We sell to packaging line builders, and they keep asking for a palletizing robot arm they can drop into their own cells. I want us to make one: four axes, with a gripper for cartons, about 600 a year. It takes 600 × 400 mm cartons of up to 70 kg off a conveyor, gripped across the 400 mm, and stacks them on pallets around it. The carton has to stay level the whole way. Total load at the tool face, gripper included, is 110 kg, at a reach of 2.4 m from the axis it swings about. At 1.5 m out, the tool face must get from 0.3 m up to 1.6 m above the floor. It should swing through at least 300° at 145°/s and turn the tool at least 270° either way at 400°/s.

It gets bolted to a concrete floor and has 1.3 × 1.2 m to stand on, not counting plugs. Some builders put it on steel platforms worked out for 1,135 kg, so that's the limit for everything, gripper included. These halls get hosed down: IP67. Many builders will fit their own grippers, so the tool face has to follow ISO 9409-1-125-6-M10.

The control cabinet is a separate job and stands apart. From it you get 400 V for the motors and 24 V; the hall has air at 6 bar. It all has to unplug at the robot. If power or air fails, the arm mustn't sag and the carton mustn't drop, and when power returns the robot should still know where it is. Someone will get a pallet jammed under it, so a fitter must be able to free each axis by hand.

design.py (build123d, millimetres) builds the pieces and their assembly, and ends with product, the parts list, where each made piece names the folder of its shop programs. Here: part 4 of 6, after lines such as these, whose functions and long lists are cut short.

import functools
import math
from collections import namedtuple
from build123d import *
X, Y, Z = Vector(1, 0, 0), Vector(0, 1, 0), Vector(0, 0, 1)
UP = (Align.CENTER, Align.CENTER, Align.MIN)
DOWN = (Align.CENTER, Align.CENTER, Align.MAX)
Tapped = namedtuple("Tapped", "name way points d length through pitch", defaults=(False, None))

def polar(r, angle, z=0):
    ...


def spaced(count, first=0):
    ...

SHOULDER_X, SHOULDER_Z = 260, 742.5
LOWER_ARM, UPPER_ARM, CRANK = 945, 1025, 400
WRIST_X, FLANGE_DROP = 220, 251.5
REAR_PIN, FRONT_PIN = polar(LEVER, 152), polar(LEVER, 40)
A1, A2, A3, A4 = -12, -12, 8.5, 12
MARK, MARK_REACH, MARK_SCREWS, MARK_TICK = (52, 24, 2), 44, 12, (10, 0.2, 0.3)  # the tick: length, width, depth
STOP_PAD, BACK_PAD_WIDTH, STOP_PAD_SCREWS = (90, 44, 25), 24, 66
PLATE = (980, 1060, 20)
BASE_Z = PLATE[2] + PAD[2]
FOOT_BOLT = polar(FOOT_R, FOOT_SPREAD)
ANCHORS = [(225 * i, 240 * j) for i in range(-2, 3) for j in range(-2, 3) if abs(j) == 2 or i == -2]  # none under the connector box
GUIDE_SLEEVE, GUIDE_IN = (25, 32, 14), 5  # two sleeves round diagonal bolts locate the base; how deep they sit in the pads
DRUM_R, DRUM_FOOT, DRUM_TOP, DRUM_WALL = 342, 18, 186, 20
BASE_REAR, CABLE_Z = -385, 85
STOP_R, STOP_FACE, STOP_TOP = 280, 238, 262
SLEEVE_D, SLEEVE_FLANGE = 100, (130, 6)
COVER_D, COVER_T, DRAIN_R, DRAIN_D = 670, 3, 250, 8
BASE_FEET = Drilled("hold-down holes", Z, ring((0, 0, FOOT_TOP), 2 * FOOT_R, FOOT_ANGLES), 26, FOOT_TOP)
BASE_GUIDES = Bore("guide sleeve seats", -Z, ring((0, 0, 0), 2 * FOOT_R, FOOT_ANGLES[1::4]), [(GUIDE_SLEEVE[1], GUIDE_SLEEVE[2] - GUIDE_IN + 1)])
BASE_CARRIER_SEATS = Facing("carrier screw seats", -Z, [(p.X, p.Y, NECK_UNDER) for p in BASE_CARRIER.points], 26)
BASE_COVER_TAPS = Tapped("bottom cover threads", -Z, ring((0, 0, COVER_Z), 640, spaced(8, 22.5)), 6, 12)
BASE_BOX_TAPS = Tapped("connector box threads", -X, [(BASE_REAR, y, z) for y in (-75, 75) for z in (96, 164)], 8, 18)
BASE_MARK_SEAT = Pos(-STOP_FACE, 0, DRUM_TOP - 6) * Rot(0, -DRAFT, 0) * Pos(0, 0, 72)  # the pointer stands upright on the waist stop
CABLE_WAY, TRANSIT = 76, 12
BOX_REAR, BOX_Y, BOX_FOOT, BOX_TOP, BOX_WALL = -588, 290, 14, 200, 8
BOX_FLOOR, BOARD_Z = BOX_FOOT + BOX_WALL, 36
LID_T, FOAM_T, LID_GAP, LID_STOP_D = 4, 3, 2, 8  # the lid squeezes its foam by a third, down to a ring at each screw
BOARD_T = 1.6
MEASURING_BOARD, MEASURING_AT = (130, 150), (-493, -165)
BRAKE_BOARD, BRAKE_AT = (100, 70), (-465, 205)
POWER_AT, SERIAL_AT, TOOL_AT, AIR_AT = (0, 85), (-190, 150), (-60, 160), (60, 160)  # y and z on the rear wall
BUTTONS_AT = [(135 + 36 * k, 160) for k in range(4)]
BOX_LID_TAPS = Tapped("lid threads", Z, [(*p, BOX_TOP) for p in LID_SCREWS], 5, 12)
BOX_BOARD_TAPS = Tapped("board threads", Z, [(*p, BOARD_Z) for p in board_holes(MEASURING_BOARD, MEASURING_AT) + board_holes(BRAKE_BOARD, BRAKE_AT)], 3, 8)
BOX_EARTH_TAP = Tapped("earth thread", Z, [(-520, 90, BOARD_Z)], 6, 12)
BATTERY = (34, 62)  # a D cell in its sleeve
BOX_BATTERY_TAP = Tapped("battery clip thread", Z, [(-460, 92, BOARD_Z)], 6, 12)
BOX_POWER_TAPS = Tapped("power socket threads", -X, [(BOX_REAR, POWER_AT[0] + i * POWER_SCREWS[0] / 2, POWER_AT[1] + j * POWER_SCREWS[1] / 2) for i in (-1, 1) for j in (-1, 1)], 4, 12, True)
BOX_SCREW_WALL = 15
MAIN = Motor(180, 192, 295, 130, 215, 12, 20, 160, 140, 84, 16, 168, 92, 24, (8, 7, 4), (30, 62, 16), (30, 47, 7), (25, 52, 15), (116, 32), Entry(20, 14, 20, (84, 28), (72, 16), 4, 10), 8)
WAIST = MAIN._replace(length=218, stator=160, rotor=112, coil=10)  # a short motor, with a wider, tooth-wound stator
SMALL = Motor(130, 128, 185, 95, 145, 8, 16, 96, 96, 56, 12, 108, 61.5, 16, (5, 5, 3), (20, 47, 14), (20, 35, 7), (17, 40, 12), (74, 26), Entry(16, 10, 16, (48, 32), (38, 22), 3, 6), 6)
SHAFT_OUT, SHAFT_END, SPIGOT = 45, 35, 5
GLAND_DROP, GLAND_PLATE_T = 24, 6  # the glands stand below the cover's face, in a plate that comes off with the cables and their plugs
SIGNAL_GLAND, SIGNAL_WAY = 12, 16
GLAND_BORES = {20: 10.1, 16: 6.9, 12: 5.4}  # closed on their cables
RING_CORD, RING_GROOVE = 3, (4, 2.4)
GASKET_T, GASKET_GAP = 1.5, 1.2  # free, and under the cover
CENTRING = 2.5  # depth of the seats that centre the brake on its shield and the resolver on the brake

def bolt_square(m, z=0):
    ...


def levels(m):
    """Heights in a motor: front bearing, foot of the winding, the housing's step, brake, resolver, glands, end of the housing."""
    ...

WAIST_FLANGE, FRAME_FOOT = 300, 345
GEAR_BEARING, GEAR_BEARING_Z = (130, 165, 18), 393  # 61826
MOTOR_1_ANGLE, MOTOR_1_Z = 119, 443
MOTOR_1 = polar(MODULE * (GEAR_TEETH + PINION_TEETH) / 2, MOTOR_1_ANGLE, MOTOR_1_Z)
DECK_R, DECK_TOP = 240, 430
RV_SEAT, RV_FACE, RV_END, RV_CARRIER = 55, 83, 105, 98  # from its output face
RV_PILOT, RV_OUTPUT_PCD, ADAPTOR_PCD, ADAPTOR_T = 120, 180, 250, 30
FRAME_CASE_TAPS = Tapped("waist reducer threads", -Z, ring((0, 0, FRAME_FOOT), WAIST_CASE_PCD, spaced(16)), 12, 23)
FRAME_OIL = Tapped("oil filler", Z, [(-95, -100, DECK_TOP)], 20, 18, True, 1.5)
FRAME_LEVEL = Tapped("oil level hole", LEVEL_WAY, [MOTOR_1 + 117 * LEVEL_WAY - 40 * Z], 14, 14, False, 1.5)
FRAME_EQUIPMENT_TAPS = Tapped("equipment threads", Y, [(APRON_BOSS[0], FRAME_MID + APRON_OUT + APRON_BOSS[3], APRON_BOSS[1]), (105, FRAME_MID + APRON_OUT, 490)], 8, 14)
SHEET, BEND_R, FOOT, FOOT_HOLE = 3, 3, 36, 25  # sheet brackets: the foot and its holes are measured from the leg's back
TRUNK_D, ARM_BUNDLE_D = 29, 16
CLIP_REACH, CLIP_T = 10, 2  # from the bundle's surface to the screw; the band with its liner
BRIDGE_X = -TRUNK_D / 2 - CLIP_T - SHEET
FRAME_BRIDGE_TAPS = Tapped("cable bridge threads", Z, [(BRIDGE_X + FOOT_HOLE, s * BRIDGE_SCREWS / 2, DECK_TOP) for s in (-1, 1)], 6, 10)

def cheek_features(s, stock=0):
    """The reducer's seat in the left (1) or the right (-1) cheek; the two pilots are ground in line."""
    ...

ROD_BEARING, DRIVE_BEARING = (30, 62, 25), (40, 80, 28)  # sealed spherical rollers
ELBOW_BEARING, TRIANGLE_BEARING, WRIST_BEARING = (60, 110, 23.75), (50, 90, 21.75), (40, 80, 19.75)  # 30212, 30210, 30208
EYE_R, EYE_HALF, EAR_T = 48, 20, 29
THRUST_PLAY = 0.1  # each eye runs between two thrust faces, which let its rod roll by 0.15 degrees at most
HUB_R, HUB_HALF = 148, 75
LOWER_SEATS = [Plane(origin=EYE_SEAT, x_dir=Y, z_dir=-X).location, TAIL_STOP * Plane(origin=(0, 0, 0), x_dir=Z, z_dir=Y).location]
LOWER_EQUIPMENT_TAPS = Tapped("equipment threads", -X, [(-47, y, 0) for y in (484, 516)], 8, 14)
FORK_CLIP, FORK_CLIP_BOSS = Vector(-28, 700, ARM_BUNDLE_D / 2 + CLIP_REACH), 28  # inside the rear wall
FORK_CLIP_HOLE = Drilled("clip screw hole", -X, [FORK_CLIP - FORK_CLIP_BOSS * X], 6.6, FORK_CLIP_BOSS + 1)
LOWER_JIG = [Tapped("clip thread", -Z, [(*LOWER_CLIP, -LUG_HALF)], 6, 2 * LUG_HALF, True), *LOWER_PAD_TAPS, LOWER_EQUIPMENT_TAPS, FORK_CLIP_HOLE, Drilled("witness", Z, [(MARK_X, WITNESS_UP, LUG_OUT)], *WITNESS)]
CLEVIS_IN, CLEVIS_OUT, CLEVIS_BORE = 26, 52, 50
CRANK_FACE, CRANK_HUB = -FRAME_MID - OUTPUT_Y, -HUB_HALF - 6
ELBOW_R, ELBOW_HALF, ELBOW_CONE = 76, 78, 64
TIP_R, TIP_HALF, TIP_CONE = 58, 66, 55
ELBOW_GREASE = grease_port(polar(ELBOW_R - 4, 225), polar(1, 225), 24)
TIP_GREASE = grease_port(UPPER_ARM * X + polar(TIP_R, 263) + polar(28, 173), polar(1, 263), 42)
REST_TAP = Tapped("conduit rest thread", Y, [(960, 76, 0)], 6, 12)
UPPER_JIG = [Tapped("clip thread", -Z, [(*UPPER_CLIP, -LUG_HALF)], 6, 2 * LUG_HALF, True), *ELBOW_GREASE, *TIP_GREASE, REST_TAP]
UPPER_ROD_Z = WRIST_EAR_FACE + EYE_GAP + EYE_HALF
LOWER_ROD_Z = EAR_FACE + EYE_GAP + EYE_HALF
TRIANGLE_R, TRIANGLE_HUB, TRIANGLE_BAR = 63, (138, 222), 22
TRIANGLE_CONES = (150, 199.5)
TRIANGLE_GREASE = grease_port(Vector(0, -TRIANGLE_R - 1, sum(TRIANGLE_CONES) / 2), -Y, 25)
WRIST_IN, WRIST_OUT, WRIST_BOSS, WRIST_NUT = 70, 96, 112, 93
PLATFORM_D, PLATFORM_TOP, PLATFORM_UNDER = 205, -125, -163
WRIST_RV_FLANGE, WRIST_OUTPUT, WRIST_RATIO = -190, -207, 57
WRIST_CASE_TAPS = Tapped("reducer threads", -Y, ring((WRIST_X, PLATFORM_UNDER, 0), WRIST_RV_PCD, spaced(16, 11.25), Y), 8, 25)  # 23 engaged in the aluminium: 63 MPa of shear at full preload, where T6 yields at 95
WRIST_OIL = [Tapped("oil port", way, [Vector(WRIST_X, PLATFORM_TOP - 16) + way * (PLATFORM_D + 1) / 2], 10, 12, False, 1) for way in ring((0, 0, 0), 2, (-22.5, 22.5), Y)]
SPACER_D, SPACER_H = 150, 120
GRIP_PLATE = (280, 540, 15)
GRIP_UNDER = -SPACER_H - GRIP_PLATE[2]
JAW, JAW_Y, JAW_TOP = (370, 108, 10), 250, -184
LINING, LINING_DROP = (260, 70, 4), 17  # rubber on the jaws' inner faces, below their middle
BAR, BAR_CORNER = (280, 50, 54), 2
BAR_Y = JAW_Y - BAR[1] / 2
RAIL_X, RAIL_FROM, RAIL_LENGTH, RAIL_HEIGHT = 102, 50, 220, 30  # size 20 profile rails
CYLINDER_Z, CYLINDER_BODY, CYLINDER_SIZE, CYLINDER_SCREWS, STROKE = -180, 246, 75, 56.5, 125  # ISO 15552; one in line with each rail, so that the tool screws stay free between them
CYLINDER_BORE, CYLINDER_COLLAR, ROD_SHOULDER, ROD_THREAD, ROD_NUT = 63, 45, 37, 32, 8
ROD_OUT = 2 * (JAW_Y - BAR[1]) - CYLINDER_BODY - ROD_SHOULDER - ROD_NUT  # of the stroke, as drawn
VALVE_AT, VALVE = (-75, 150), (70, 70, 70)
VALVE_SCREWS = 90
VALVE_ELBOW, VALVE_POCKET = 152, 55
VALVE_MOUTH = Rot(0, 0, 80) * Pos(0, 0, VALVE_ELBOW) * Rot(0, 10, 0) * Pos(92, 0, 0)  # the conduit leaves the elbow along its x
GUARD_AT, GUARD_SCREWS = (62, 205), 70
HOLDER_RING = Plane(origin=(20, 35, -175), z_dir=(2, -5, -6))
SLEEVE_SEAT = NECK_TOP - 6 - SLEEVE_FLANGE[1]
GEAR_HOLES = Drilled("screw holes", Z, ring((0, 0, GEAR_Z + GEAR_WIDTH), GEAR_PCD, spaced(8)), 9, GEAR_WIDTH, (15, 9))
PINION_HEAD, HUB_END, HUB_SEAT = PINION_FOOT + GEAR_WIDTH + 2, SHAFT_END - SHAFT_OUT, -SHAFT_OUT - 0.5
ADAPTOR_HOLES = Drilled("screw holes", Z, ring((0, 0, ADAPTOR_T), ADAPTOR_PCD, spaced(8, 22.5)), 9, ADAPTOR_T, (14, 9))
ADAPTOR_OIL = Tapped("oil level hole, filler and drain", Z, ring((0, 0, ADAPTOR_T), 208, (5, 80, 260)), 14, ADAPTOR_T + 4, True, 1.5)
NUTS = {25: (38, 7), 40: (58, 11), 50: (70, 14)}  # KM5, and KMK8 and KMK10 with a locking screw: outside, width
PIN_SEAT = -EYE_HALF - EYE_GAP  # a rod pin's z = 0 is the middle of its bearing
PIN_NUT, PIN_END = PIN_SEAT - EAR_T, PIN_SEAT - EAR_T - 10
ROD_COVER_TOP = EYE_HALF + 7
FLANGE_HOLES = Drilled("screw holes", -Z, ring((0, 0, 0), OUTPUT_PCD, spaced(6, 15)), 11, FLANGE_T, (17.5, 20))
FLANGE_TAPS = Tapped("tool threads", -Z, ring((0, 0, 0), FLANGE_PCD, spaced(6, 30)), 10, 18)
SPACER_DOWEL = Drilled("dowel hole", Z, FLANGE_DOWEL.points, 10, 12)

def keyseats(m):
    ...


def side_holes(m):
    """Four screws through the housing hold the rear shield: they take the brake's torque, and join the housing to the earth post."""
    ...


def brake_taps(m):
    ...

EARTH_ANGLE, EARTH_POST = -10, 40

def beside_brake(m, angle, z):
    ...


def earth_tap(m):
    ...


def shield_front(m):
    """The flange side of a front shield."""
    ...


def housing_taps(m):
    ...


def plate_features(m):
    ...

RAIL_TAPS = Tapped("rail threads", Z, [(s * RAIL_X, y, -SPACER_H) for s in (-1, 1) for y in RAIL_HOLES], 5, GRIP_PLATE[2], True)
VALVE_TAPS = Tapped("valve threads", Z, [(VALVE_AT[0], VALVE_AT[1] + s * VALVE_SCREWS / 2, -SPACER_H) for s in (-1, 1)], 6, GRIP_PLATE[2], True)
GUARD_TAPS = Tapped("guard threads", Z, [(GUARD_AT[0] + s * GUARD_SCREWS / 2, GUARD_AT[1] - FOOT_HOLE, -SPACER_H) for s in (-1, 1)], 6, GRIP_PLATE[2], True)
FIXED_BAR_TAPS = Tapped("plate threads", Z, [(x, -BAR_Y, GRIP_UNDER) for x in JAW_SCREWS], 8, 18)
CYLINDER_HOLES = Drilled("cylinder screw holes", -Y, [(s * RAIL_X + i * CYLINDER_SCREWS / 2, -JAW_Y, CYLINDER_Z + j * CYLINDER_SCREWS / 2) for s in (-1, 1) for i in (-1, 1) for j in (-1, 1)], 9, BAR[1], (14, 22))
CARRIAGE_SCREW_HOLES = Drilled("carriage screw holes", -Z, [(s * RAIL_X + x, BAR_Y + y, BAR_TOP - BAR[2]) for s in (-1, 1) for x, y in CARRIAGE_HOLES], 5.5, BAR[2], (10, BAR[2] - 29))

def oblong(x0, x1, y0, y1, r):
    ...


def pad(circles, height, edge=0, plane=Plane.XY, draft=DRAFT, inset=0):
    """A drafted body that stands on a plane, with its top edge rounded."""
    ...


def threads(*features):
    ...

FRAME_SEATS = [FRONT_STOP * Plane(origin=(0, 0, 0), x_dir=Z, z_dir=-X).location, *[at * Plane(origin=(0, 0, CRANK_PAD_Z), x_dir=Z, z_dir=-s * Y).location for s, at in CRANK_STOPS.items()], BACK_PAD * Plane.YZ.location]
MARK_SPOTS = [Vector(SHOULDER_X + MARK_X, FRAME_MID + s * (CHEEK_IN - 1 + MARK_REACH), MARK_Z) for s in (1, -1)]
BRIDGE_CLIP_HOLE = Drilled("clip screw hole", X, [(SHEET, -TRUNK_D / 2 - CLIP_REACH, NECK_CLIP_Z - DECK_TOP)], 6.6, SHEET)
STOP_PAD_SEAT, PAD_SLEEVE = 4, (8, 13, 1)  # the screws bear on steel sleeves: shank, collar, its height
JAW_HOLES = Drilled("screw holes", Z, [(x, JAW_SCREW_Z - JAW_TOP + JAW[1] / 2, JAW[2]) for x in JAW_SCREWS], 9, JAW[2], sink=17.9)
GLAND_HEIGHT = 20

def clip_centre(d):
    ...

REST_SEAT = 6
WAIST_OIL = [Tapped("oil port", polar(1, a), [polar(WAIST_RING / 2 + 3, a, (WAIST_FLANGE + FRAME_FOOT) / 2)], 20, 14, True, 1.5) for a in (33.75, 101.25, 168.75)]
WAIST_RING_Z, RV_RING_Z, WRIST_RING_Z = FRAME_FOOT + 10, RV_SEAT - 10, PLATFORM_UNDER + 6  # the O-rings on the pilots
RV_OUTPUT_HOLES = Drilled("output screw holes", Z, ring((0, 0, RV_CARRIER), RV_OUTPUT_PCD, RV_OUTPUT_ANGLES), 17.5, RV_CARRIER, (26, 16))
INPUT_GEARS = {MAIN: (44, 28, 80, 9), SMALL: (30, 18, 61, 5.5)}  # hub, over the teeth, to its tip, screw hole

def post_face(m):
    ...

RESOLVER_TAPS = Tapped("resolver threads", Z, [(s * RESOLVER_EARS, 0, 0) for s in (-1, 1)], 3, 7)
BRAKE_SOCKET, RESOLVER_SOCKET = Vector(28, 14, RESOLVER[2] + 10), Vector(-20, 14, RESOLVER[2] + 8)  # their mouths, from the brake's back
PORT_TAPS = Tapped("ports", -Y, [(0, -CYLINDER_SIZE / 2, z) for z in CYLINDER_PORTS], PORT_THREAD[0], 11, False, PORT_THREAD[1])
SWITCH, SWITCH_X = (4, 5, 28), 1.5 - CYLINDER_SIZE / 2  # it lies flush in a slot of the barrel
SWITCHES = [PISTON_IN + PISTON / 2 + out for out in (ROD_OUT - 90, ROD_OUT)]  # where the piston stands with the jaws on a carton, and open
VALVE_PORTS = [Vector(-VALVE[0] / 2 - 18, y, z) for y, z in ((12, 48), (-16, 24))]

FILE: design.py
def make_valve_unit():
    with BuildPart() as valve:
        with BuildSketch():
            RectangleRounded(40, VALVE_SCREWS + 16, 5)
            with Locations((0, -VALVE_SCREWS / 2), (0, VALVE_SCREWS / 2)):
                Circle(6.6 / 2, mode=Mode.SUBTRACT)
        extrude(amount=SHEET)
        add(pad(oblong(-VALVE[0] / 2, VALVE[0] / 2, -VALVE[1] / 2, VALVE[1] / 2, 6), VALVE[2], 3, draft=0))
        with BuildLine() as elbow:
            FilletPolyline((0, 0, VALVE[2]), (0, 0, VALVE_ELBOW), VALVE_MOUTH.position, radius=30)
        with BuildSketch(Plane.XY.offset(VALVE[2])):
            Circle(22)
        sweep(path=elbow.line)
        with Locations(VALVE_MOUTH * Rot(0, 90, 0)):
            Cylinder(17.5, VALVE_POCKET, align=DOWN, mode=Mode.SUBTRACT)
        with Locations(*[Plane(origin=p, z_dir=X) for p in VALVE_PORTS]):
            Cylinder(7, 18, align=UP)
    return valve.part


# ---------------------------------------------------------------- Where the links stand
SIDE_VIEW = Rot(90, 0, 0)
OVER = Rot(180, 0, 0)
AT_BASE = Pos(0, 0, BASE_Z) * Rot(0, 0, 180)
AT_FRAME = AT_BASE * Rot(0, 0, A1)
AT_SHOULDER = AT_FRAME * Pos(SHOULDER_X, 0, SHOULDER_Z) * SIDE_VIEW
AT_LOWER = AT_SHOULDER * Rot(0, 0, -A2)
AT_CRANK = AT_SHOULDER * Rot(0, 0, -A3)
AT_ELBOW = AT_LOWER * Pos(0, LOWER_ARM) * Rot(0, 0, A2)
AT_UPPER = AT_ELBOW * Rot(0, 0, -A3)
AT_WRIST = AT_UPPER * Pos(UPPER_ARM, 0) * Rot(0, 0, A3)
AT_AXIS_4 = AT_WRIST * Pos(WRIST_X, 0) * Rot(-90, 0, 0)
AT_TOOL = AT_AXIS_4 * Pos(0, 0, -FLANGE_DROP) * Rot(0, 0, A4)
AT_DRIVE_ROD = AT_CRANK * Pos(-CRANK, 0) * Rot(0, 0, A3 - A2)
AT_LOWER_ROD = AT_SHOULDER * Pos(REAR_PIN + LOWER_ROD_Z * Z) * Rot(0, 0, -A2)
AT_UPPER_ROD = AT_ELBOW * Pos(FRONT_PIN + UPPER_ROD_Z * Z) * Rot(0, 0, -90 - A3)
LEFT = Pos(0, 0, CRANK_FACE) * Rot(0, 180, 0)
AT_CASES = [AT_SHOULDER * Pos(0, 0, HUB_HALF), AT_SHOULDER * LEFT]
AT_CARRIERS = [AT_LOWER * Pos(0, 0, HUB_HALF), AT_CRANK * LEFT]
AT_ADAPTORS = [at * Pos(0, 0, RV_END) for at in AT_CASES]
AT_MOTORS = [AT_FRAME * Pos(MOTOR_1) * Rot(0, 0, MOTOR_1_ANGLE), *[at * Pos(0, 0, ADAPTOR_T) for at in AT_ADAPTORS], AT_AXIS_4 * Pos(0, 0, PLATFORM_TOP) * Rot(0, 0, 180)]
MOTORS = list(zip((WAIST, MAIN, MAIN, SMALL), AT_MOTORS))

AT_GLAND_PLATES = [at * Pos(0, -m.size / 2 - GASKET_GAP, levels(m).gland) * SIDE_VIEW for m, at in MOTORS]
AT_GEAR = AT_FRAME * Rot(0, 0, MOTOR_1_ANGLE)
AT_CLEVISES = [AT_CRANK * Pos(-CRANK, 0), AT_UPPER * Pos(-CRANK, 0)]
AT_EYES = [AT_LOWER_ROD, AT_LOWER_ROD * Pos(0, LOWER_ARM), AT_UPPER_ROD, AT_UPPER_ROD * Pos(0, UPPER_ARM)]
AT_PINS = [AT_EYES[0], AT_EYES[1], AT_EYES[2] * OVER, AT_EYES[3]]
AT_BRIDGE = AT_FRAME * Pos(BRIDGE_X, 0, DECK_TOP)
AT_TRANSIT = AT_BASE * Pos(BASE_REAR - 1, 0, CABLE_Z) * Rot(0, -90, 0)
AT_BATTERY_CLIP = AT_BASE * Pos(BOX_BATTERY_TAP.points[0]) * Rot(0, 0, -90)
AT_BATTERY = AT_BATTERY_CLIP * Pos(clip_centre(BATTERY[0])) * SIDE_VIEW * Pos(0, 0, -BATTERY[1] / 2)
AT_CYLINDERS = [AT_TOOL * Pos(s * RAIL_X, BAR[1] - JAW_Y, CYLINDER_Z) * Rot(-90, 0, 0) for s in (-1, 1)]
AT_TEES, AT_AIR_ELBOWS = ([at * Pos(p) * SIDE_VIEW * Rot(0, 0, a) for p, a in zip(PORT_TAPS.points, angles)] for at, angles in zip(AT_CYLINDERS, ((-20, -65), (200, -90))))
AT_VALVE = AT_TOOL * Pos(*VALVE_AT, -SPACER_H)
AT_JAWS = [AT_TOOL * Rot(0, 0, a) * Pos(0, -JAW_Y, JAW_TOP - JAW[1] / 2) * SIDE_VIEW for a in (0, 180)]


def on(link, feature, lift=0, along=None):
    """A place over each hole of a feature, z out of the hole."""
    return [link * Plane(origin=Vector(p) + feature.way * lift, x_dir=along, z_dir=feature.way).location for p in feature.points]


def up(links, z):
    return [link * Pos(0, 0, z) for link in links]


def both_sides(link, z):
    return [link * Pos(0, 0, z), link * OVER * Pos(0, 0, z)]


def rear_wall(*spots):
    return [AT_BASE * Plane(origin=(BOX_REAR, *p), x_dir=Y, z_dir=-X).location for p in spots]


AT_POSTS = [hole for m, at in MOTORS for hole in on(at * Pos(0, 0, levels(m).step), earth_tap(m))]
AT_CLIPS = [*on(AT_BRIDGE, BRIDGE_CLIP_HOLE, along=-Y), *on(AT_LOWER, LOWER_JIG[0], along=-X), *on(AT_UPPER, UPPER_JIG[0], along=-Y), AT_LOWER * Plane(origin=FORK_CLIP, x_dir=Z, z_dir=X).location]
AT_PADS = [AT_LOWER * seat for seat in LOWER_SEATS] + [AT_FRAME * seat for seat in FRAME_SEATS]
AT_PAD_SCREWS = [at * Pos(s * STOP_PAD_SCREWS / 2, 0) for at in AT_PADS for s in (-1, 1)]
AT_MARKS = [*[AT_FRAME * Pos(p) * Rot(0, 0, a) for p, a in zip(MARK_SPOTS, (-90, 90))], AT_BASE * BASE_MARK_SEAT * Plane(origin=(0, 0, 0), x_dir=Z, z_dir=X).location]


PLACES = {
    # floor plate
    "Floor plate": [Location()],
    "Floor pad": [Pos(polar(FOOT_BOLT.X, a, PLATE[2])) * Rot(0, 0, a + 90) for a in spaced(4, 45)],
    "Anchor stud": [Pos(*p) for p in ANCHORS],
    "Anchor washer": [Pos(*p, PLATE[2]) for p in ANCHORS],
    "Anchor nut": [Pos(*p, PLATE[2] + 3) for p in ANCHORS],
    "Guide sleeve": [AT_BASE * Pos(p - GUIDE_IN * Z) for p in BASE_GUIDES.points],
    "Hold-down washer": on(AT_BASE, BASE_FEET),
    "Hold-down bolt": on(AT_BASE, BASE_FEET, 10),
    # base and connector box
    "Base": [AT_BASE],
    "Stop thread bolt": [AT_BASE * Pos(0, 300, DRUM_TOP + 9)],
    "Bottom cover": [AT_BASE * Pos(0, 0, DRUM_FOOT)],
    "Bottom cover screw": on(AT_BASE, BASE_COVER_TAPS, COVER_T),
    "Connector box": [AT_BASE],
    "Box screw seal": on(AT_BASE, BASE_BOX_TAPS, BOX_SCREW_WALL),
    "Box screw": on(AT_BASE, BASE_BOX_TAPS, BOX_SCREW_WALL + 1),
    "Cable transit": [AT_TRANSIT],
    "Lid gasket": [AT_BASE * Pos(0, 0, BOX_TOP)],
    "Lid stop ring": on(AT_BASE, BOX_LID_TAPS),
    "Box lid": [AT_BASE * Pos(0, 0, BOX_TOP + LID_GAP)],
    "Lid screw": on(AT_BASE, BOX_LID_TAPS, LID_GAP + LID_T),
    "Measuring board": [AT_BASE * Pos(*MEASURING_AT, BOARD_Z)],
    "Brake release board": [AT_BASE * Pos(*BRAKE_AT, BOARD_Z)],
    "Board screw": on(AT_BASE, BOX_BOARD_TAPS, BOARD_T),
    "Battery": [AT_BATTERY],
    "Battery clip": [AT_BATTERY_CLIP],
    "Battery clip screw": up([AT_BATTERY_CLIP], CLIP_T),
    "Power socket": rear_wall(POWER_AT),
    "Power socket screw": on(AT_BASE, BOX_POWER_TAPS, 4),
    "Signal socket": rear_wall(SERIAL_AT, TOOL_AT),
    "Air bulkhead": rear_wall(AIR_AT),
    "Brake release button": rear_wall(*BUTTONS_AT),
    "Earth lock washer": on(AT_BASE, BOX_EARTH_TAP),
    "Earth screw": on(AT_BASE, BOX_EARTH_TAP, 1.5),
    # axis 1
    "Cable sleeve": [AT_BASE],
    "Waist reducer carrier": [AT_BASE],
    "Waist reducer case": [AT_FRAME],
    "Waist reducer input": [AT_GEAR],
    "Waist carrier screw": on(AT_BASE, BASE_CARRIER_SEATS),
    "Waist case screw": on(AT_FRAME, FRAME_CASE_TAPS, FRAME_FOOT - WAIST_FLANGE),
    "Waist O-ring": [AT_FRAME * Pos(0, 0, WAIST_RING_Z)],
    "Sleeve O-ring": up([AT_BASE], SLEEVE_SEAT + SLEEVE_FLANGE[1] + RING_GROOVE[1] / 2),
    "Waist oil plug": [at for f in (*WAIST_OIL, FRAME_OIL) for at in on(AT_FRAME, f)],
    "Level plug": on(AT_FRAME, FRAME_LEVEL),
    "Centre gear": [AT_GEAR],
    "Centre gear screw": on(AT_GEAR, GEAR_HOLES, -GEAR_HOLES.head[1]),
    "Gear bearing outer ring": [AT_FRAME * Pos(0, 0, GEAR_BEARING_Z)],
    "Gear bearing inner ring": [AT_FRAME * Pos(0, 0, GEAR_BEARING_Z)],
    "Waist pinion": AT_MOTORS[:1],
    "Pinion washer": up(AT_MOTORS[:1], HUB_SEAT - 3),
    "Pinion screw": [AT_MOTORS[0] * Pos(0, 0, HUB_SEAT - 3) * OVER],
    "Frame": [AT_FRAME],
    "Sleeve seal": [AT_FRAME * Pos(0, 0, DECK_TOP - 0.5) * OVER],
    "Stop pin": [AT_FRAME * Pos(STOP_R, 0)],
    "Stop pin screw": [AT_FRAME * Pos(STOP_R, 0, DECK_TOP)],
    # axes 2 and 3
    "Shoulder reducer case": AT_CASES,
    "Shoulder reducer carrier": AT_CARRIERS,
    "Shoulder input gear": AT_MOTORS[1:3],
    "Shoulder input screw": [at * Pos(0, 0, -INPUT_GEARS[MAIN][2]) * OVER for at in AT_MOTORS[1:3]],
    "Shoulder case screw": [at for s in (-1, 1) for at in on(AT_FRAME, cheek_features(s)[2], RV_FACE - RV_SEAT)],
    "Shoulder output screw": [at for link in AT_CARRIERS for at in on(link, RV_OUTPUT_HOLES, -RV_OUTPUT_HOLES.head[1])],
    "Shoulder O-ring": up(AT_CASES, RV_RING_Z),
    "Adaptor O-ring": up(AT_CASES, RV_END - RING_GROOVE[1] / 2),
    "Inner output O-ring": up(AT_CARRIERS, RING_GROOVE[1] / 2),
    "Outer output O-ring": up(AT_CARRIERS, RING_GROOVE[1] / 2),
    "Motor adaptor": AT_ADAPTORS,
    "Adaptor screw": [at for link in AT_ADAPTORS for at in on(link, ADAPTOR_HOLES, -ADAPTOR_HOLES.head[1])],
    "Shoulder oil plug": [at for link in AT_ADAPTORS for at in on(link, ADAPTOR_OIL)],
    "Lower arm": [AT_LOWER],
    "Crank": [AT_CRANK],
    "Crank bearing outer ring": [AT_LOWER * Pos(0, 0, -HUB_HALF)],
    "Crank bearing inner ring": [AT_LOWER * Pos(0, 0, -HUB_HALF)],
    "Stop pad": AT_PADS[:-1],
    "Back stop pad": AT_PADS[-1:],
    "Stop pad sleeve": AT_PAD_SCREWS,
    "Stop pad screw": up(AT_PAD_SCREWS, STOP_PAD_SEAT + PAD_SLEEVE[2]),
    "Zero mark": AT_MARKS,
    "Zero mark screw": [at * Pos(0, s * MARK_SCREWS / 2, MARK[2]) for at in AT_MARKS for s in (-1, 1)],
    "Equipment screw": on(AT_FRAME, FRAME_EQUIPMENT_TAPS) + on(AT_LOWER, LOWER_EQUIPMENT_TAPS),
    # parallel rod
    "Parallel rod": [AT_DRIVE_ROD],
    "Drive bearing outer ring": up(AT_CLEVISES, -DRIVE_BEARING[2] / 2),
    "Drive bearing inner ring": up(AT_CLEVISES, -DRIVE_BEARING[2] / 2),
    "Drive circlip": up(AT_CLEVISES, DRIVE_BEARING[2] / 2),
    "Thrust ring": [side for at in AT_CLEVISES for side in both_sides(at, 0)],
    "Clevis pin": AT_CLEVISES,
    "Clevis sleeve": AT_CLEVISES,
    "Clevis screw": up(AT_CLEVISES, CLEVIS_OUT - 6),
    # elbow
    "Upper arm": [AT_UPPER],
    "Elbow bearing cup": both_sides(AT_ELBOW, ELBOW_CONE - ELBOW_BEARING[2]),
    "Elbow bearing cone": both_sides(AT_ELBOW, ELBOW_CONE - ELBOW_BEARING[2]),
    "Elbow spacer": [AT_ELBOW],
    "Elbow seal": both_sides(AT_ELBOW * OVER, -ELBOW_HALF),
    "Elbow shaft": [AT_ELBOW],
    "Elbow sleeve": [AT_ELBOW],
    "Elbow lock nut": up([AT_ELBOW], TRIANGLE_CONES[1]),
    "Grease nipple": on(AT_UPPER, ELBOW_GREASE[1], 0.5) + on(AT_UPPER, TIP_GREASE[1], 0.5) + on(AT_ELBOW, TRIANGLE_GREASE[1]),
    # levelling linkage
    "Triangle": [AT_ELBOW],
    "Triangle bearing cup": both_sides(AT_ELBOW * Pos(0, 0, sum(TRIANGLE_CONES) / 2), (TRIANGLE_CONES[1] - TRIANGLE_CONES[0]) / 2 - TRIANGLE_BEARING[2]),
    "Triangle bearing cone": both_sides(AT_ELBOW * Pos(0, 0, sum(TRIANGLE_CONES) / 2), (TRIANGLE_CONES[1] - TRIANGLE_CONES[0]) / 2 - TRIANGLE_BEARING[2]),
    "Triangle spacer": up([AT_ELBOW], sum(TRIANGLE_CONES) / 2),
    "Triangle seal": up([AT_ELBOW], TRIANGLE_HUB[0]),
    "Triangle cap": up([AT_ELBOW], TRIANGLE_HUB[1]),
    "Lower levelling rod": [AT_LOWER_ROD],
    "Upper levelling rod": [AT_UPPER_ROD],
    "Rod bearing outer ring": up(AT_EYES, -ROD_BEARING[2] / 2),
    "Rod bearing inner ring": up(AT_EYES, -ROD_BEARING[2] / 2),
    "Rod circlip": up(AT_EYES, ROD_BEARING[2] / 2),
    "Thrust washer": up(AT_PINS, PIN_SEAT) + up(AT_PINS, EYE_HALF + THRUST_PLAY),
    "Rod pin": AT_PINS,
    "Rod pin lock nut": [at * Pos(0, 0, PIN_NUT) * OVER for at in AT_PINS[1:]],
    "Rod cover": AT_PINS,
    "Rod cover screw": up(AT_PINS, ROD_COVER_TOP),
    # wrist and axis 4
    "Wrist housing": [AT_WRIST],
    "Wrist bearing cup": both_sides(AT_WRIST, TIP_CONE - WRIST_BEARING[2]),
    "Wrist bearing cone": both_sides(AT_WRIST, TIP_CONE - WRIST_BEARING[2]),
    "Wrist spacer": [AT_WRIST],
    "Wrist seal": both_sides(AT_WRIST * OVER, -TIP_HALF),
    "Wrist shaft": [AT_WRIST],
    "Wrist sleeve": [AT_WRIST],
    "Wrist lock nut": up([AT_WRIST], WRIST_NUT),
    "Wrist cap": up([AT_WRIST], WRIST_BOSS),
    "Wrist reducer case": [AT_AXIS_4],
    "Wrist reducer carrier": [AT_AXIS_4 * Rot(0, 0, A4)],
    "Wrist input gear": AT_MOTORS[3:],
    "Wrist input screw": [AT_MOTORS[3] * Pos(0, 0, -INPUT_GEARS[SMALL][2]) * OVER],
    "Wrist case screw": on(AT_WRIST, WRIST_CASE_TAPS, PLATFORM_UNDER - WRIST_RV_FLANGE),
    "Wrist oil plug": [at for f in WRIST_OIL for at in on(AT_WRIST, f, -1)],
    "Wrist O-ring": up([AT_AXIS_4], WRIST_RING_Z),
    "Tool flange": [AT_TOOL],
    "Flange screw": on(AT_TOOL, FLANGE_HOLES, -FLANGE_HOLES.head[1]),
    # motors of axes 1 to 3
    "Waist motor housing": AT_MOTORS[:1],
    "Waist motor shaft": AT_MOTORS[:1],
    "Waist motor stator": AT_MOTORS[:1],
    "Waist motor rotor": AT_MOTORS[:1],
    "Shoulder motor housing": AT_MOTORS[1:3],
    "Shoulder motor shaft": AT_MOTORS[1:3],
    "Shoulder motor stator": AT_MOTORS[1:3],
    "Shoulder motor rotor": AT_MOTORS[1:3],
    "Main motor front shield": [at for m, at in MOTORS[:3]],
    "Main motor rear shield": [at * Pos(0, 0, levels(m).step) for m, at in MOTORS[:3]],
    "Main motor gasket": [at * Pos(0, 0, levels(m).top) for m, at in MOTORS[:3]],
    "Main motor cover": [at * Pos(0, 0, m.length - m.cover) for m, at in MOTORS[:3]],
    "Main motor shield screw": [hole for m, at in MOTORS[:3] for hole in on(at, shield_front(m)[2], 10 - m.flange)],
    "Main motor side screw": [hole for m, at in MOTORS[:3] for f in side_holes(m) for hole in on(at, f)],
    "Main motor cover screw": [hole for m, at in MOTORS[:3] for hole in on(at, housing_taps(m)[1], m.cover + GASKET_GAP)],
    "Main motor flange screw": [at * Pos(p) for m, at in MOTORS[:3] for p in bolt_square(m, m.flange)],
    "Main motor O-ring": [at * Pos(0, 0, RING_GROOVE[1] / 2) for m, at in MOTORS[:3]],
    "Main motor seal": [at * Pos(0, 0, m.seal[2] - SPIGOT) * OVER for m, at in MOTORS[:3]],
    "Main motor front bearing outer ring": [at * Pos(0, 0, levels(m).bearing) for m, at in MOTORS[:3]],
    "Main motor front bearing inner ring": [at * Pos(0, 0, levels(m).bearing) for m, at in MOTORS[:3]],
    "Main motor rear bearing outer ring": [at * Pos(0, 0, levels(m).step) for m, at in MOTORS[:3]],
    "Main motor rear bearing inner ring": [at * Pos(0, 0, levels(m).step) for m, at in MOTORS[:3]],
    "Main motor gear key": [at * Pos(keyseats(m)[0].points[0]) * Pos(-m.key[2], 0) for m, at in MOTORS[:3]],
    "Main motor brake key": [at * Pos(keyseats(m)[1].points[0]) * Pos(-m.key[2], 0) for m, at in MOTORS[:3]],
    "Main motor brake": [at * Pos(0, 0, levels(m).resolver) for m, at in MOTORS[:3]],
    "Main motor brake disc": [at * Pos(0, 0, levels(m).resolver) for m, at in MOTORS[:3]],
    "Main motor brake screw": [hole for m, at in MOTORS[:3] for hole in on(at * Pos(0, 0, levels(m).step), brake_taps(m), m.brake[1])],
    "Main motor resolver": [at * Pos(0, 0, levels(m).resolver) for m, at in MOTORS[:3]],
    "Main motor resolver rotor": [at * Pos(0, 0, levels(m).resolver) for m, at in MOTORS[:3]],
    "Main motor resolver screw": [hole for m, at in MOTORS[:3] for hole in on(at, RESOLVER_TAPS, levels(m).resolver + 3)],
    "Main motor plate gasket": up(AT_GLAND_PLATES[:3], -GASKET_GAP),
    "Main motor gland plate": AT_GLAND_PLATES[:3],
    "Main motor plate screw": [hole for at in AT_GLAND_PLATES[:3] for hole in on(at, plate_features(MAIN)[2])],
    "Main motor power gland": [hole for at in AT_GLAND_PLATES[:3] for hole in on(at, plate_features(MAIN)[0], along=Y)],
    "Main motor signal gland": [hole for at in AT_GLAND_PLATES[:3] for hole in on(at, plate_features(MAIN)[1], along=Y)],
    # motor of axis 4
    "Wrist motor housing": AT_MOTORS[3:],
    "Wrist motor shaft": AT_MOTORS[3:],
    "Wrist motor stator": AT_MOTORS[3:],
    "Wrist motor rotor": AT_MOTORS[3:],
    "Wrist motor front shield": [at for m, at in MOTORS[3:]],
    "Wrist motor rear shield": [at * Pos(0, 0, levels(m).step) for m, at in MOTORS[3:]],
    "Wrist motor gasket": [at * Pos(0, 0, levels(m).top) for m, at in MOTORS[3:]],
    "Wrist motor cover": [at * Pos(0, 0, m.length - m.cover) for m, at in MOTORS[3:]],
    "Wrist motor shield screw": [hole for m, at in MOTORS[3:] for hole in on(at, shield_front(m)[2], 10 - m.flange)],
    "Wrist motor side screw": [hole for m, at in MOTORS[3:] for f in side_holes(m) for hole in on(at, f)],
    "Wrist motor cover screw": [hole for m, at in MOTORS[3:] for hole in on(at, housing_taps(m)[1], m.cover + GASKET_GAP)],
    "Wrist motor flange screw": [at * Pos(p) for m, at in MOTORS[3:] for p in bolt_square(m, m.flange)],
    "Wrist motor O-ring": [at * Pos(0, 0, RING_GROOVE[1] / 2) for m, at in MOTORS[3:]],
    "Wrist motor seal": [at * Pos(0, 0, m.seal[2] - SPIGOT) * OVER for m, at in MOTORS[3:]],
    "Wrist motor front bearing outer ring": [at * Pos(0, 0, levels(m).bearing) for m, at in MOTORS[3:]],
    "Wrist motor front bearing inner ring": [at * Pos(0, 0, levels(m).bearing) for m, at in MOTORS[3:]],
    "Wrist motor rear bearing outer ring": [at * Pos(0, 0, levels(m).step) for m, at in MOTORS[3:]],
    "Wrist motor rear bearing inner ring": [at * Pos(0, 0, levels(m).step) for m, at in MOTORS[3:]],
    "Wrist motor gear key": [at * Pos(keyseats(m)[0].points[0]) * Pos(-m.key[2], 0) for m, at in MOTORS[3:]],
    "Wrist motor brake key": [at * Pos(keyseats(m)[1].points[0]) * Pos(-m.key[2], 0) for m, at in MOTORS[3:]],
    "Wrist motor brake": [at * Pos(0, 0, levels(m).resolver) for m, at in MOTORS[3:]],
    "Wrist motor brake disc": [at * Pos(0, 0, levels(m).resolver) for m, at in MOTORS[3:]],
    "Wrist motor brake screw": [hole for m, at in MOTORS[3:] for hole in on(at * Pos(0, 0, levels(m).step), brake_taps(m), m.brake[1])],
    "Wrist motor resolver": [at * Pos(0, 0, levels(m).resolver) for m, at in MOTORS[3:]],
    "Wrist motor resolver rotor": [at * Pos(0, 0, levels(m).resolver) for m, at in MOTORS[3:]],
    "Wrist motor resolver screw": [hole for m, at in MOTORS[3:] for hole in on(at, RESOLVER_TAPS, levels(m).resolver + 3)],
    "Wrist motor plate gasket": up(AT_GLAND_PLATES[3:], -GASKET_GAP),
    "Wrist motor gland plate": AT_GLAND_PLATES[3:],
    "Wrist motor plate screw": [hole for at in AT_GLAND_PLATES[3:] for hole in on(at, plate_features(SMALL)[2])],
    "Wrist motor power gland": [hole for at in AT_GLAND_PLATES[3:] for hole in on(at, plate_features(SMALL)[0], along=Y)],
    "Wrist motor signal gland": [hole for at in AT_GLAND_PLATES[3:] for hole in on(at, plate_features(SMALL)[1], along=Y)],
    # what holds the harness
    "Earth post": AT_POSTS,
    "Motor earth lock washer": up(AT_POSTS, EARTH_POST),
    "Motor earth screw": up(AT_POSTS, EARTH_POST + 1),
    "Cable bridge": [AT_BRIDGE],
    "Bridge screw": on(AT_FRAME, FRAME_BRIDGE_TAPS, SHEET),
    "Trunk clip": AT_CLIPS[:1],
    "Arm clip": AT_CLIPS[1:],
    "Trunk clip screw": up(AT_CLIPS[:1], CLIP_T),
    "Fork clip screw": on(AT_LOWER, FORK_CLIP_HOLE),
    "Clip nut": [AT_CLIPS[0] * OVER * Pos(0, 0, SHEET), AT_CLIPS[3] * Pos(0, 0, CLIP_T)],
    "Arm clip screw": up(AT_CLIPS[1:3], CLIP_T),
    "Conduit holder": [AT_WRIST],
    "Conduit rest": on(AT_UPPER, REST_TAP, along=X),
    "Conduit rest screw": on(AT_UPPER, REST_TAP, REST_SEAT),
    # gripper
    "Tool dowel": on(AT_TOOL, SPACER_DOWEL, -SPACER_DOWEL.depth),
    "Gripper spacer": [AT_TOOL],
    "Gripper plate": [AT_TOOL],
    "Tool screw": on(AT_TOOL, FLANGE_TAPS, -GRIP_UNDER),
    "Rail": [AT_TOOL * Pos(s * RAIL_X, 0, GRIP_UNDER) for s in (-1, 1)],
    "Carriage": [AT_TOOL * Pos(s * RAIL_X, BAR_Y, GRIP_UNDER) for s in (-1, 1)],
    "Rail screw": [at * OVER for at in on(AT_TOOL, RAIL_TAPS, -GRIP_PLATE[2] - 9)],
    "Moving bar": [AT_TOOL],
    "Carriage screw": on(AT_TOOL, CARRIAGE_SCREW_HOLES, -CARRIAGE_SCREW_HOLES.head[1]),
    "Fixed bar": [AT_TOOL],
    "Fixed bar screw": on(AT_TOOL, FIXED_BAR_TAPS, GRIP_PLATE[2]),
    "Cylinder barrel": AT_CYLINDERS,
    "Piston rod": up(AT_CYLINDERS, CYLINDER_BODY + ROD_SHOULDER + ROD_OUT),
    "Piston rod nut": up(AT_CYLINDERS, CYLINDER_BODY + ROD_SHOULDER + ROD_OUT),
    "Cylinder screw": on(AT_TOOL, CYLINDER_HOLES, -CYLINDER_HOLES.head[1]),
    "Cylinder switch": [AT_CYLINDERS[0] * Pos(SWITCH_X, 0, z) for z in SWITCHES],
    "Air tee": AT_TEES,
    "Air elbow": AT_AIR_ELBOWS,
    "Jaw": AT_JAWS,
    "Jaw lining": [at * Pos(0, -LINING_DROP, -LINING[2]) for at in AT_JAWS],
    "Jaw screw": [at for link in AT_JAWS for at in on(link, JAW_HOLES)],
    "Valve unit": [AT_VALVE],
    "Hose guard": [AT_TOOL * Pos(*GUARD_AT, -SPACER_H) * Rot(0, 0, -90)],
    "Gripper fitting screw": on(AT_TOOL, VALVE_TAPS, SHEET) + on(AT_TOOL, GUARD_TAPS, SHEET),
}

IRON, CAST_ALUMINIUM, ALUMINIUM, BRASS, NBR = "ductile iron", "aluminium A356", "aluminium 6061-T6", "brass C360", "rubber NBR"  # the iron is GJS-500-7; the foundry treats the cast aluminium to T6 before it is machined, which is not listed as a step
MILD, STEEL, ALLOY_STEEL, BEARING_STEEL = "mild steel S235", "steel C45", "alloy steel 42CrMo4", "bearing steel 100Cr6"
WHITE, PLATE_GREY, BLACK, ZINC, NICKEL, BRIGHT, RUBBER = "#d6d4d5 paint", "#a9a6a1 paint", "blackened steel", "zinc steel", "nickel", "ground steel", "black rubber"
WAIST_REDUCER = "hollow cycloidal reducer RV-320C, ratio 35.61, 3136 N m, with main bearings"
SHOULDER_REDUCER = "cycloidal reducer RV-320E, ratio 171, 3136 N m, with main bearings and input gear"
WRIST_REDUCER = "cycloidal reducer RV-40E, ratio 57, 412 N m, with main bearings and input gear"


def nut_thread(d):
    return threads(Tapped("thread", -Z, [(0, 0, 0)], d, NUTS[d][1], True, 1.5))


def every(*names):
    return [f"{name}-{k + 1}" for name in names for k in range(len(PLACES[name]))]


def share(name, k, parts):
    """The copies of a piece that belong to the k-th of several like assemblies."""
    count = len(PLACES[name]) // parts
    return every(name)[k * count:(k + 1) * count]


def point(link, *p):
    return [round(v, 3) for v in (link * Pos(*p)).position]


def way(link, direction):
    return [round(v, 6) for v in (link * Pos(direction)).position - link.position]


def put(copies, link=None, direction=Z, travel=60):
    copies = [copies] if isinstance(copies, str) else copies
    return {"put": copies, "from": way(link, direction), "travel": travel} if link is not None else {"put": copies}


def group(name, *steps):
    return {"group": name, "steps": list(steps)}


def rings(name, k=1):
    return [f"{name} outer ring-{k}", f"{name} inner ring-{k}"]


def of_motor(k, *parts):
    """Copies in the motor of axis k + 1."""
    copies = []
    for part in parts:
        if part in PLACES:
            copies.append(f"{part}-{k + 1}")
        elif k == 3:
            copies += every(f"Wrist motor {part}")
        elif part in ("housing", "shaft", "stator", "rotor"):
            copies.append(f"Shoulder motor {part}-{k}" if k else f"Waist motor {part}-1")
        else:
            copies += share(f"Main motor {part}", k, 3)
    return copies


MOTOR_FIXED = ["housing", "stator", "front shield", "rear shield", "gasket", "cover", "shield screw", "side screw", "cover screw", "flange screw", "O-ring", "seal", "front bearing outer ring", "rear bearing outer ring",
               "brake", "brake screw", "Earth post", "Motor earth lock washer", "Motor earth screw", "resolver", "resolver screw", "plate gasket", "gland plate", "plate screw", "power gland", "signal gland"]
MOTOR_TURNING = ["shaft", "rotor", "front bearing inner ring", "rear bearing inner ring", "gear key", "brake key", "brake disc", "resolver rotor"]
MOTOR_GEARS = [["Waist pinion-1", "Pinion washer-1", "Pinion screw-1"], ["Shoulder input gear-1", "Shoulder input screw-1"], ["Shoulder input gear-2", "Shoulder input screw-2"], ["Wrist input gear-1", "Wrist input screw-1"]]
MOTOR_PRESSED = [("rotor", "shaft"), ("seal", "front shield"), ("front bearing inner ring", "shaft"), ("rear bearing inner ring", "shaft")]
MOTOR_BONDED = [("stator", "housing"), ("front bearing outer ring", "front shield"), ("resolver rotor", "shaft")]  # hot aluminium would let a press fit go; the rear bearing floats


def motor_steps(k):
    """A motor is built on the bench, without its cover."""
    m, at = MOTORS[k]
    step = lambda *parts, way=Z, travel=m.length: put(of_motor(k, *parts), at, way, travel)
    return [group(f"rotor {k + 1}", put(of_motor(k, "shaft")), step("rotor")),
            group(f"stator {k + 1}", put(of_motor(k, "housing")), step("stator")),
            group(f"motor {k + 1}", put(of_motor(k, "front shield")), step("front bearing outer ring", "front bearing inner ring", travel=30), put(f"@rotor {k + 1}", at, Z, 90), put(f"@stator {k + 1}", at, Z, m.length),
                  step("shield screw", way=-Z, travel=40), step("seal", way=-Z, travel=60), step("rear bearing outer ring", "rear bearing inner ring", travel=120), step("rear shield", travel=120),
                  *[put(copy, at, f.way, 30) for copy, f in zip(of_motor(k, "side screw"), side_holes(m))],
                  {"put": of_motor(k, "brake key"), "path": [way(at, 8 * X), way(at, 90 * Z)]}, step("brake", "brake disc", travel=100), step("brake screw", "Earth post", travel=100), step("Motor earth lock washer", travel=50), step("Motor earth screw", travel=50),
                  step("resolver", "resolver rotor", travel=60), step("resolver screw", travel=60), step("O-ring", way=-Z, travel=60),
                  step("gear key", way=X, travel=20), *[put(copy, at, -Z, 60) for copy in MOTOR_GEARS[k]])]


def motor_mounting(k):
    m, at = MOTORS[k]
    return [put(f"@motor {k + 1}", at, Z, 120), put(of_motor(k, "flange screw"), at, Z, m.length),
            *[put(of_motor(k, part), at, -Y, 40) for part in ("plate gasket", "gland plate", "plate screw", "power gland", "signal gland")]]


def bearing_steps(name, link):
    """Two taper roller bearings, one from each side, with their spacer between them."""
    pair = lambda k: [f"{name} bearing cup-{k}", f"{name} bearing cone-{k}"]
    return [put(pair(1), link), put(f"{name} spacer-1", link, -Z, 130), put(pair(2), link, -Z)]


def hub_steps(name, link):
    return [*bearing_steps(name, link), put(f"{name} seal-1", link, Z, 30), put(f"{name} seal-2", link, -Z, 30)]


def rod_steps(rod, kind, eyes, *last):
    return group(rod.lower(), put(f"{rod}-1"), *[put(rings(f"{kind} bearing", k), AT_SHOULDER) for k in eyes], put([f"{kind} circlip-{k}" for k in eyes], AT_SHOULDER, Z, 20), *last)


def stop_pad(k):
    """A pad, its two sleeves and its two screws."""
    return [every("Stop pad", "Back stop pad")[k], *share("Stop pad sleeve", k, len(AT_PADS)), *share("Stop pad screw", k, len(AT_PADS))]


def pad_steps(*pads):
    return [put(stop_pad(k)[part], AT_PADS[k], Z, 35) for k in pads for part in (slice(1), slice(1, 3), slice(3, 5))]


def hinge(name, on_body, moves, link, travel=None, pose=0, sense=1):
    joint = {"name": name, "type": "hinge", "on": on_body, "moves": moves, "at": point(link, 0, 0, 0), "axis": way(link, sense * Z)}
    return {**joint, "range": [travel[0] - pose, travel[1] - pose]} if travel else joint


# ---------------------------------------------------------------- Wiring
def terminal(copy, by, link, at, out, **more):
    return {"on": copy, "by": by, "at": point(link, *at), "out": way(link, out), **{k: way(link, v) if k == "row" else v for k, v in more.items()}}


def node(link, at, along, **more):
    return {"at": point(link, *at), "along": way(link, along), **more}


def led(link, *points):
    return [point(link, *p) for p in points]


def power_pins(names, z):
    """A row of contacts on the back of the power socket."""
    return {name: point(AT_BASE, BOX_REAR + 18, POWER_AT[0] + 8 * k - 28, POWER_AT[1] + z) for k, name in enumerate(names) if name}


def power_end(pins):
    return {"on": "Power socket-1", "by": "screw", "at": [sum(c) / len(pins) for c in zip(*pins.values())], "out": way(AT_BASE, X), "pins": pins}


PHASES = {"U": "black", "V": "brown", "W": "grey", "PE": "green-yellow"}
SIGNAL_CORES = ("red", "black", "yellow", "blue", "green", "grey", "white", "brown")
TOOL_CORES = (("GRIP", "white", 0.13), ("TOOL 0V", "blue", 0.17), ("TOOL 24V", "brown", 0.04), ("HOLDS", "black", 0.01), ("OPEN", "grey", 0.01), ("PRESSURE", "yellow", 0.01))
CONDUIT_LENGTH = 1280
CONDUIT_WAY = [(80, -110, -350), (160, -230, -600), (240, -320, -600), (205, -280, -380)]
SERVO_CABLES = 3 * [(2.5, 13.5, 0.83, "Mega-Fit 2x2")] + [(0.75, 2.8, 0.46, "Mini-Fit 2x2")]  # mm2, amps of a phase, amps of the brake, the stator's plug
TORSION_CABLE = "robot cable for torsion of 360 deg/m"

def main_harness():
    phases = [f"{phase}{k}" for k in (1, 2, 3, 4) for phase in PHASES]
    ends = {"power": power_end({**power_pins(phases[:8], 9), **power_pins(phases[8:], 1)}),
            "jackets": node(AT_BASE, (-470, 0, CABLE_Z + 5), X, by="strip"),
            "brakes": {"board": "Brake release board-1", "ref": "J2"},
            "tool socket": terminal("Signal socket-2", "solder", AT_BASE, (BOX_REAR + 14, *TOOL_AT), X, row=Y, pitch=2.5),
            "air": terminal("Air bulkhead-1", "fitting", AT_BASE, (BOX_REAR + 22, *AIR_AT), X),
            "valve air": terminal("Valve unit-1", "fitting", AT_VALVE * VALVE_MOUTH, (-VALVE_POCKET, 5, 0), X),
            "valve": terminal("Valve unit-1", "Micro-Fit 2x3", AT_VALVE * VALVE_MOUTH, (-VALVE_POCKET, -7, 0), X, row=Z)}
    clips = zip(("deck clip", "lower clip", "upper clip", "fork clip"), every("Trunk clip", "Arm clip"), AT_CLIPS, [TRUNK_D] + 3 * [ARM_BUNDLE_D])
    holds = {**{name: node(at, clip_centre(d), Y, by=copy) for name, copy, at, d in clips},
             "box": node(AT_TRANSIT, (0, 0, TRANSIT / 2), -Z, by="Cable transit-1"), "resolvers": node(AT_BASE, (-435, -85, 125), Y),
             "left": node(AT_FRAME, (22, 135, 545), Y),
             "right": node(AT_MOTORS[1], (0, -200, levels(MAIN).gland), Y), "forearm": node(AT_UPPER, (650, 64, -14), X),
             "holder": node(AT_WRIST, HOLDER_RING.origin, HOLDER_RING.z_dir, by="Conduit holder-1"), "elbow": node(AT_VALVE * VALVE_MOUTH, -8 * X, X, by="Valve unit-1")}
    runs = [
        # in the connector box
        ["power", 105, "jackets", 79, "box"], {"via": ["jackets", 260, *led(AT_BASE, (-510, 40, 100), (-470, 150, 100)), "brakes"], "cover": "ties"},
        ["box", 120, *led(AT_BASE, (-430, -35, 105)), "resolvers"], ["box", 218, *led(AT_BASE, (-470, -30, 130)), "tool socket"], ["box", 208, *led(AT_BASE, (-470, 30, 125)), "air"],
        # up through the hollow waist; the cables lie loose in a braid and nothing grips them on the way, so that each twists over its whole length
        {"via": ["box", 950, *led(AT_BASE, (-280, 0, 70), (-120, 0, 42), (40, 0, 60), (60, 0, 150), (0, 0, 230), (0, 0, 400)), "deck clip"], "cover": "braid"},
        ["deck clip", 182, *led(AT_FRAME, (5, 45, 555)), "left"],
        ["deck clip", 760, *led(AT_FRAME, (45, -25, 540), (160, -45, 500), (235, -105, 485), (255, -240, 475), (260, -420, 485)), "right"],
        # through the lower arm's hub, up the arm, in front of the elbow's hub and along the upper arm
        ["deck clip", 940, *led(AT_FRAME, (45, 0, 555), (140, 0, 590)), *led(AT_LOWER, (20, -40, 0), (60, 150, 0), (40, 380, -15)), "lower clip"],
        {"via": ["lower clip", 232, "fork clip"], "cover": "ties"},
        ["fork clip", 885, *led(AT_UPPER, (90, -20, 0), (115, 80, 0), (230, 130, 0), (480, 82, -15)), "upper clip", 60, "forearm"],
        # the conduit takes them over the wrist's pivot; air and current for the gripper go on in it
        {"via": ["forearm", 515, *led(AT_WRIST, (-196, 138, -5), (-60, 110, -85)), "holder", CONDUIT_LENGTH, *led(AT_WRIST, *CONDUIT_WAY), "elbow"], "cover": "conduit 26"},
        ["elbow", 48, "valve air"], ["elbow", 40, "valve"]]
    ways = [("left", [260, *led(AT_FRAME, (55, 215, 550), (60, 245, 605))], [270, *led(AT_FRAME, (35, 235, 555), (38, 265, 605))]), ("right", [96], [100]),
            ("left", [635, *led(AT_FRAME, (20, 280, 490), (70, 450, 470), (200, 590, 510))], [715, *led(AT_FRAME, (100, 182, 500), (220, 195, 466), (250, 290, 462), (270, 540, 490))]),
            ("holder", [320, *led(AT_WRIST, (70, -25, -220), (150, -15, -205), (200, 28, -140))], [345, *led(AT_WRIST, (75, -35, -220), (170, -25, -205), (228, 26, -140))])]
    wires, cables = [], []
    for k, ((m, at), (start, power_way, signal_way), (mm2, amps, brake_amps, plug)) in enumerate(zip(MOTORS, ways, SERVO_CABLES), 1):
        z = levels(m)
        stator, earth, brake, resolver, power_gland, signal_gland = of_motor(k - 1, "stator", "Motor earth screw", "brake", "resolver", "power gland", "signal gland")
        body, x, wall = "wrist" if k == 4 else "frame", m.entry.x, -m.size / 2 - GASKET_GAP - GLAND_PLATE_T - GLAND_HEIGHT / 2
        socket = functools.partial(terminal, out=-Y, row=X, fitted_in_place=True)  # the housings go on behind the glands; plate, glands and plugs then come off the motor with the harness
        ends.update({f"jacket {k}": node(at, (x, -35, z.gland), Y, by="strip", body=body),
                     f"pairs {k}": node(at, (-x, -35, z.gland), Y, by="strip", body=body),
                     f"stator {k}": socket(stator, plug, at, (0, post_face(m), z.gland - 2)),
                     f"thermistor {k}": socket(stator, "JST PH 2", at, (0, post_face(m), z.gland + 9.5)),
                     f"earth {k}": terminal(earth, "ring M4", at, beside_brake(m, EARTH_ANGLE, z.brake + CENTRING + EARTH_POST + 0.5), -X, row=Z),
                     f"brake {k}": socket(brake, "JST XH 2", at, BRAKE_SOCKET + z.resolver * Z),
                     f"resolver {k}": socket(resolver, "JST PH 6", at, RESOLVER_SOCKET + z.resolver * Z),
                     f"input {k}": {"board": "Measuring board-1", "ref": f"J{k + 1}", "keyed": "numbered sleeve"}})
        holds.update({f"power gland {k}": node(at, (x, wall, z.gland), Y, by=power_gland), f"signal gland {k}": node(at, (-x, wall, z.gland), Y, by=signal_gland)})
        runs += [[start, *power_way, f"power gland {k}", -35 - wall, f"jacket {k}", 51, f"brake {k}"],
                 {"via": [f"jacket {k}", post_face(m) + 24, point(at, x - 4, 0, z.gland + 1), f"stator {k}"], "dressed": True},
                 {"via": [f"jacket {k}", 46 if m is SMALL else 65, point(at, x + 2, -10, z.gland), f"earth {k}"], "dressed": True},
                 [start, *signal_way, f"signal gland {k}", -35 - wall, f"pairs {k}", 50, f"resolver {k}"],
                 {"via": [f"pairs {k}", post_face(m) + 34.5, point(at, -6, 0, z.gland + 8), f"thermistor {k}"], "dressed": True},
                 ["resolvers", 195 - 25 * k, f"input {k}"]]
        cores = [*[(f"{phase}{k}", f"{phase}{k}", f"power.{phase}{k}", f"earth {k}.1" if phase == "PE" else f"stator {k}.{j}", mm2, colour, amps * (phase != "PE")) for j, (phase, colour) in enumerate(PHASES.items(), 1)],
                 (f"BRAKE{k}", f"B{k}", f"brakes.{2 * k - 1}", f"brake {k}.1", 0.34, "red", brake_amps), ("GND", f"G{k}", f"brakes.{2 * k}", f"brake {k}.2", 0.34, "blue", brake_amps)]
        for net, core, source, load, size, colour, current in cores:
            wires += [[net, *pair, f"{size} mm2 {colour} flex 600 V", current] for pair in ((source, f"jackets.{core}"), (f"jacket {k}.{core}", load))]
        nets = [f"{name}{pole}" for name in (f"EXC{(k + 1) // 2}", f"SIN{k}", f"COS{k}") for pole in "+-"] + [f"PTC{k - 1}", f"PTC{k}"]
        loads = [f"resolver {k}.{j}" for j in range(1, 7)] + [f"thermistor {k}.{j}" for j in (1, 2)]
        wires += [[net, f"pairs {k}.{j}", load, f"0.14 mm2 {colour} flex", 0.02] for j, (net, load, colour) in enumerate(zip(nets, loads, SIGNAL_CORES), 1)]
        cables += [{"kind": f"4x{mm2}+2x0.34 screened {TORSION_CABLE}", "d": GLAND_BORES[m.entry.gland], "from": "jackets", "to": f"jacket {k}",
                    "cores": [[net, core, core, f"{colour} {size} mm2", current] for net, core, _, _, size, colour, current in cores]},
                   {"kind": f"8x0.14 screened twisted-pair {TORSION_CABLE}", "d": GLAND_BORES[SIGNAL_GLAND], "from": f"input {k}", "to": f"pairs {k}",
                    "cores": [*[[net, str(j), str(j), colour, 0.02] for j, (net, colour) in enumerate(zip(nets, SIGNAL_CORES), 1)], ["GND", "9", "screen", "screen", 0]]}]
    cables += [{"kind": f"6x0.25 {TORSION_CABLE}", "d": 5.6, "from": "tool socket", "to": "valve", "cores": [[net, str(j), str(j), colour, amps] for j, (net, colour, amps) in enumerate(TOOL_CORES, 1)]},
               {"kind": "black PU hose 8x6", "d": 8, "from": "air", "to": "valve air"}]
    return {"name": "Manipulator", "after": "Power socket screw-1", "ends": ends, "holds": holds, "runs": runs, "wires": wires, "cables": cables}


SWITCH_WAYS = [(285, (-158, -108, -150), (-135, -20, -78), (-99, 55, -64)), (205, (-156, -22, -150), (-138, 15, -88), (-104, 60, -80))]  # free length, and where the fitter leads it
FEED_WAYS = [(450, (-190, 150, -72), (-210, 50, -80), (-195, -100, -95), (-165, -155, -102)), (270, (-168, 128, -96), (-170, 96, -99), (-130, 78, -102))]
CROSS_WAYS = [(175, (0, -205, -102)), (340, (-84, -40, -102), (-45, -88, -102), (35, -95, -102), (92, -45, -102))]
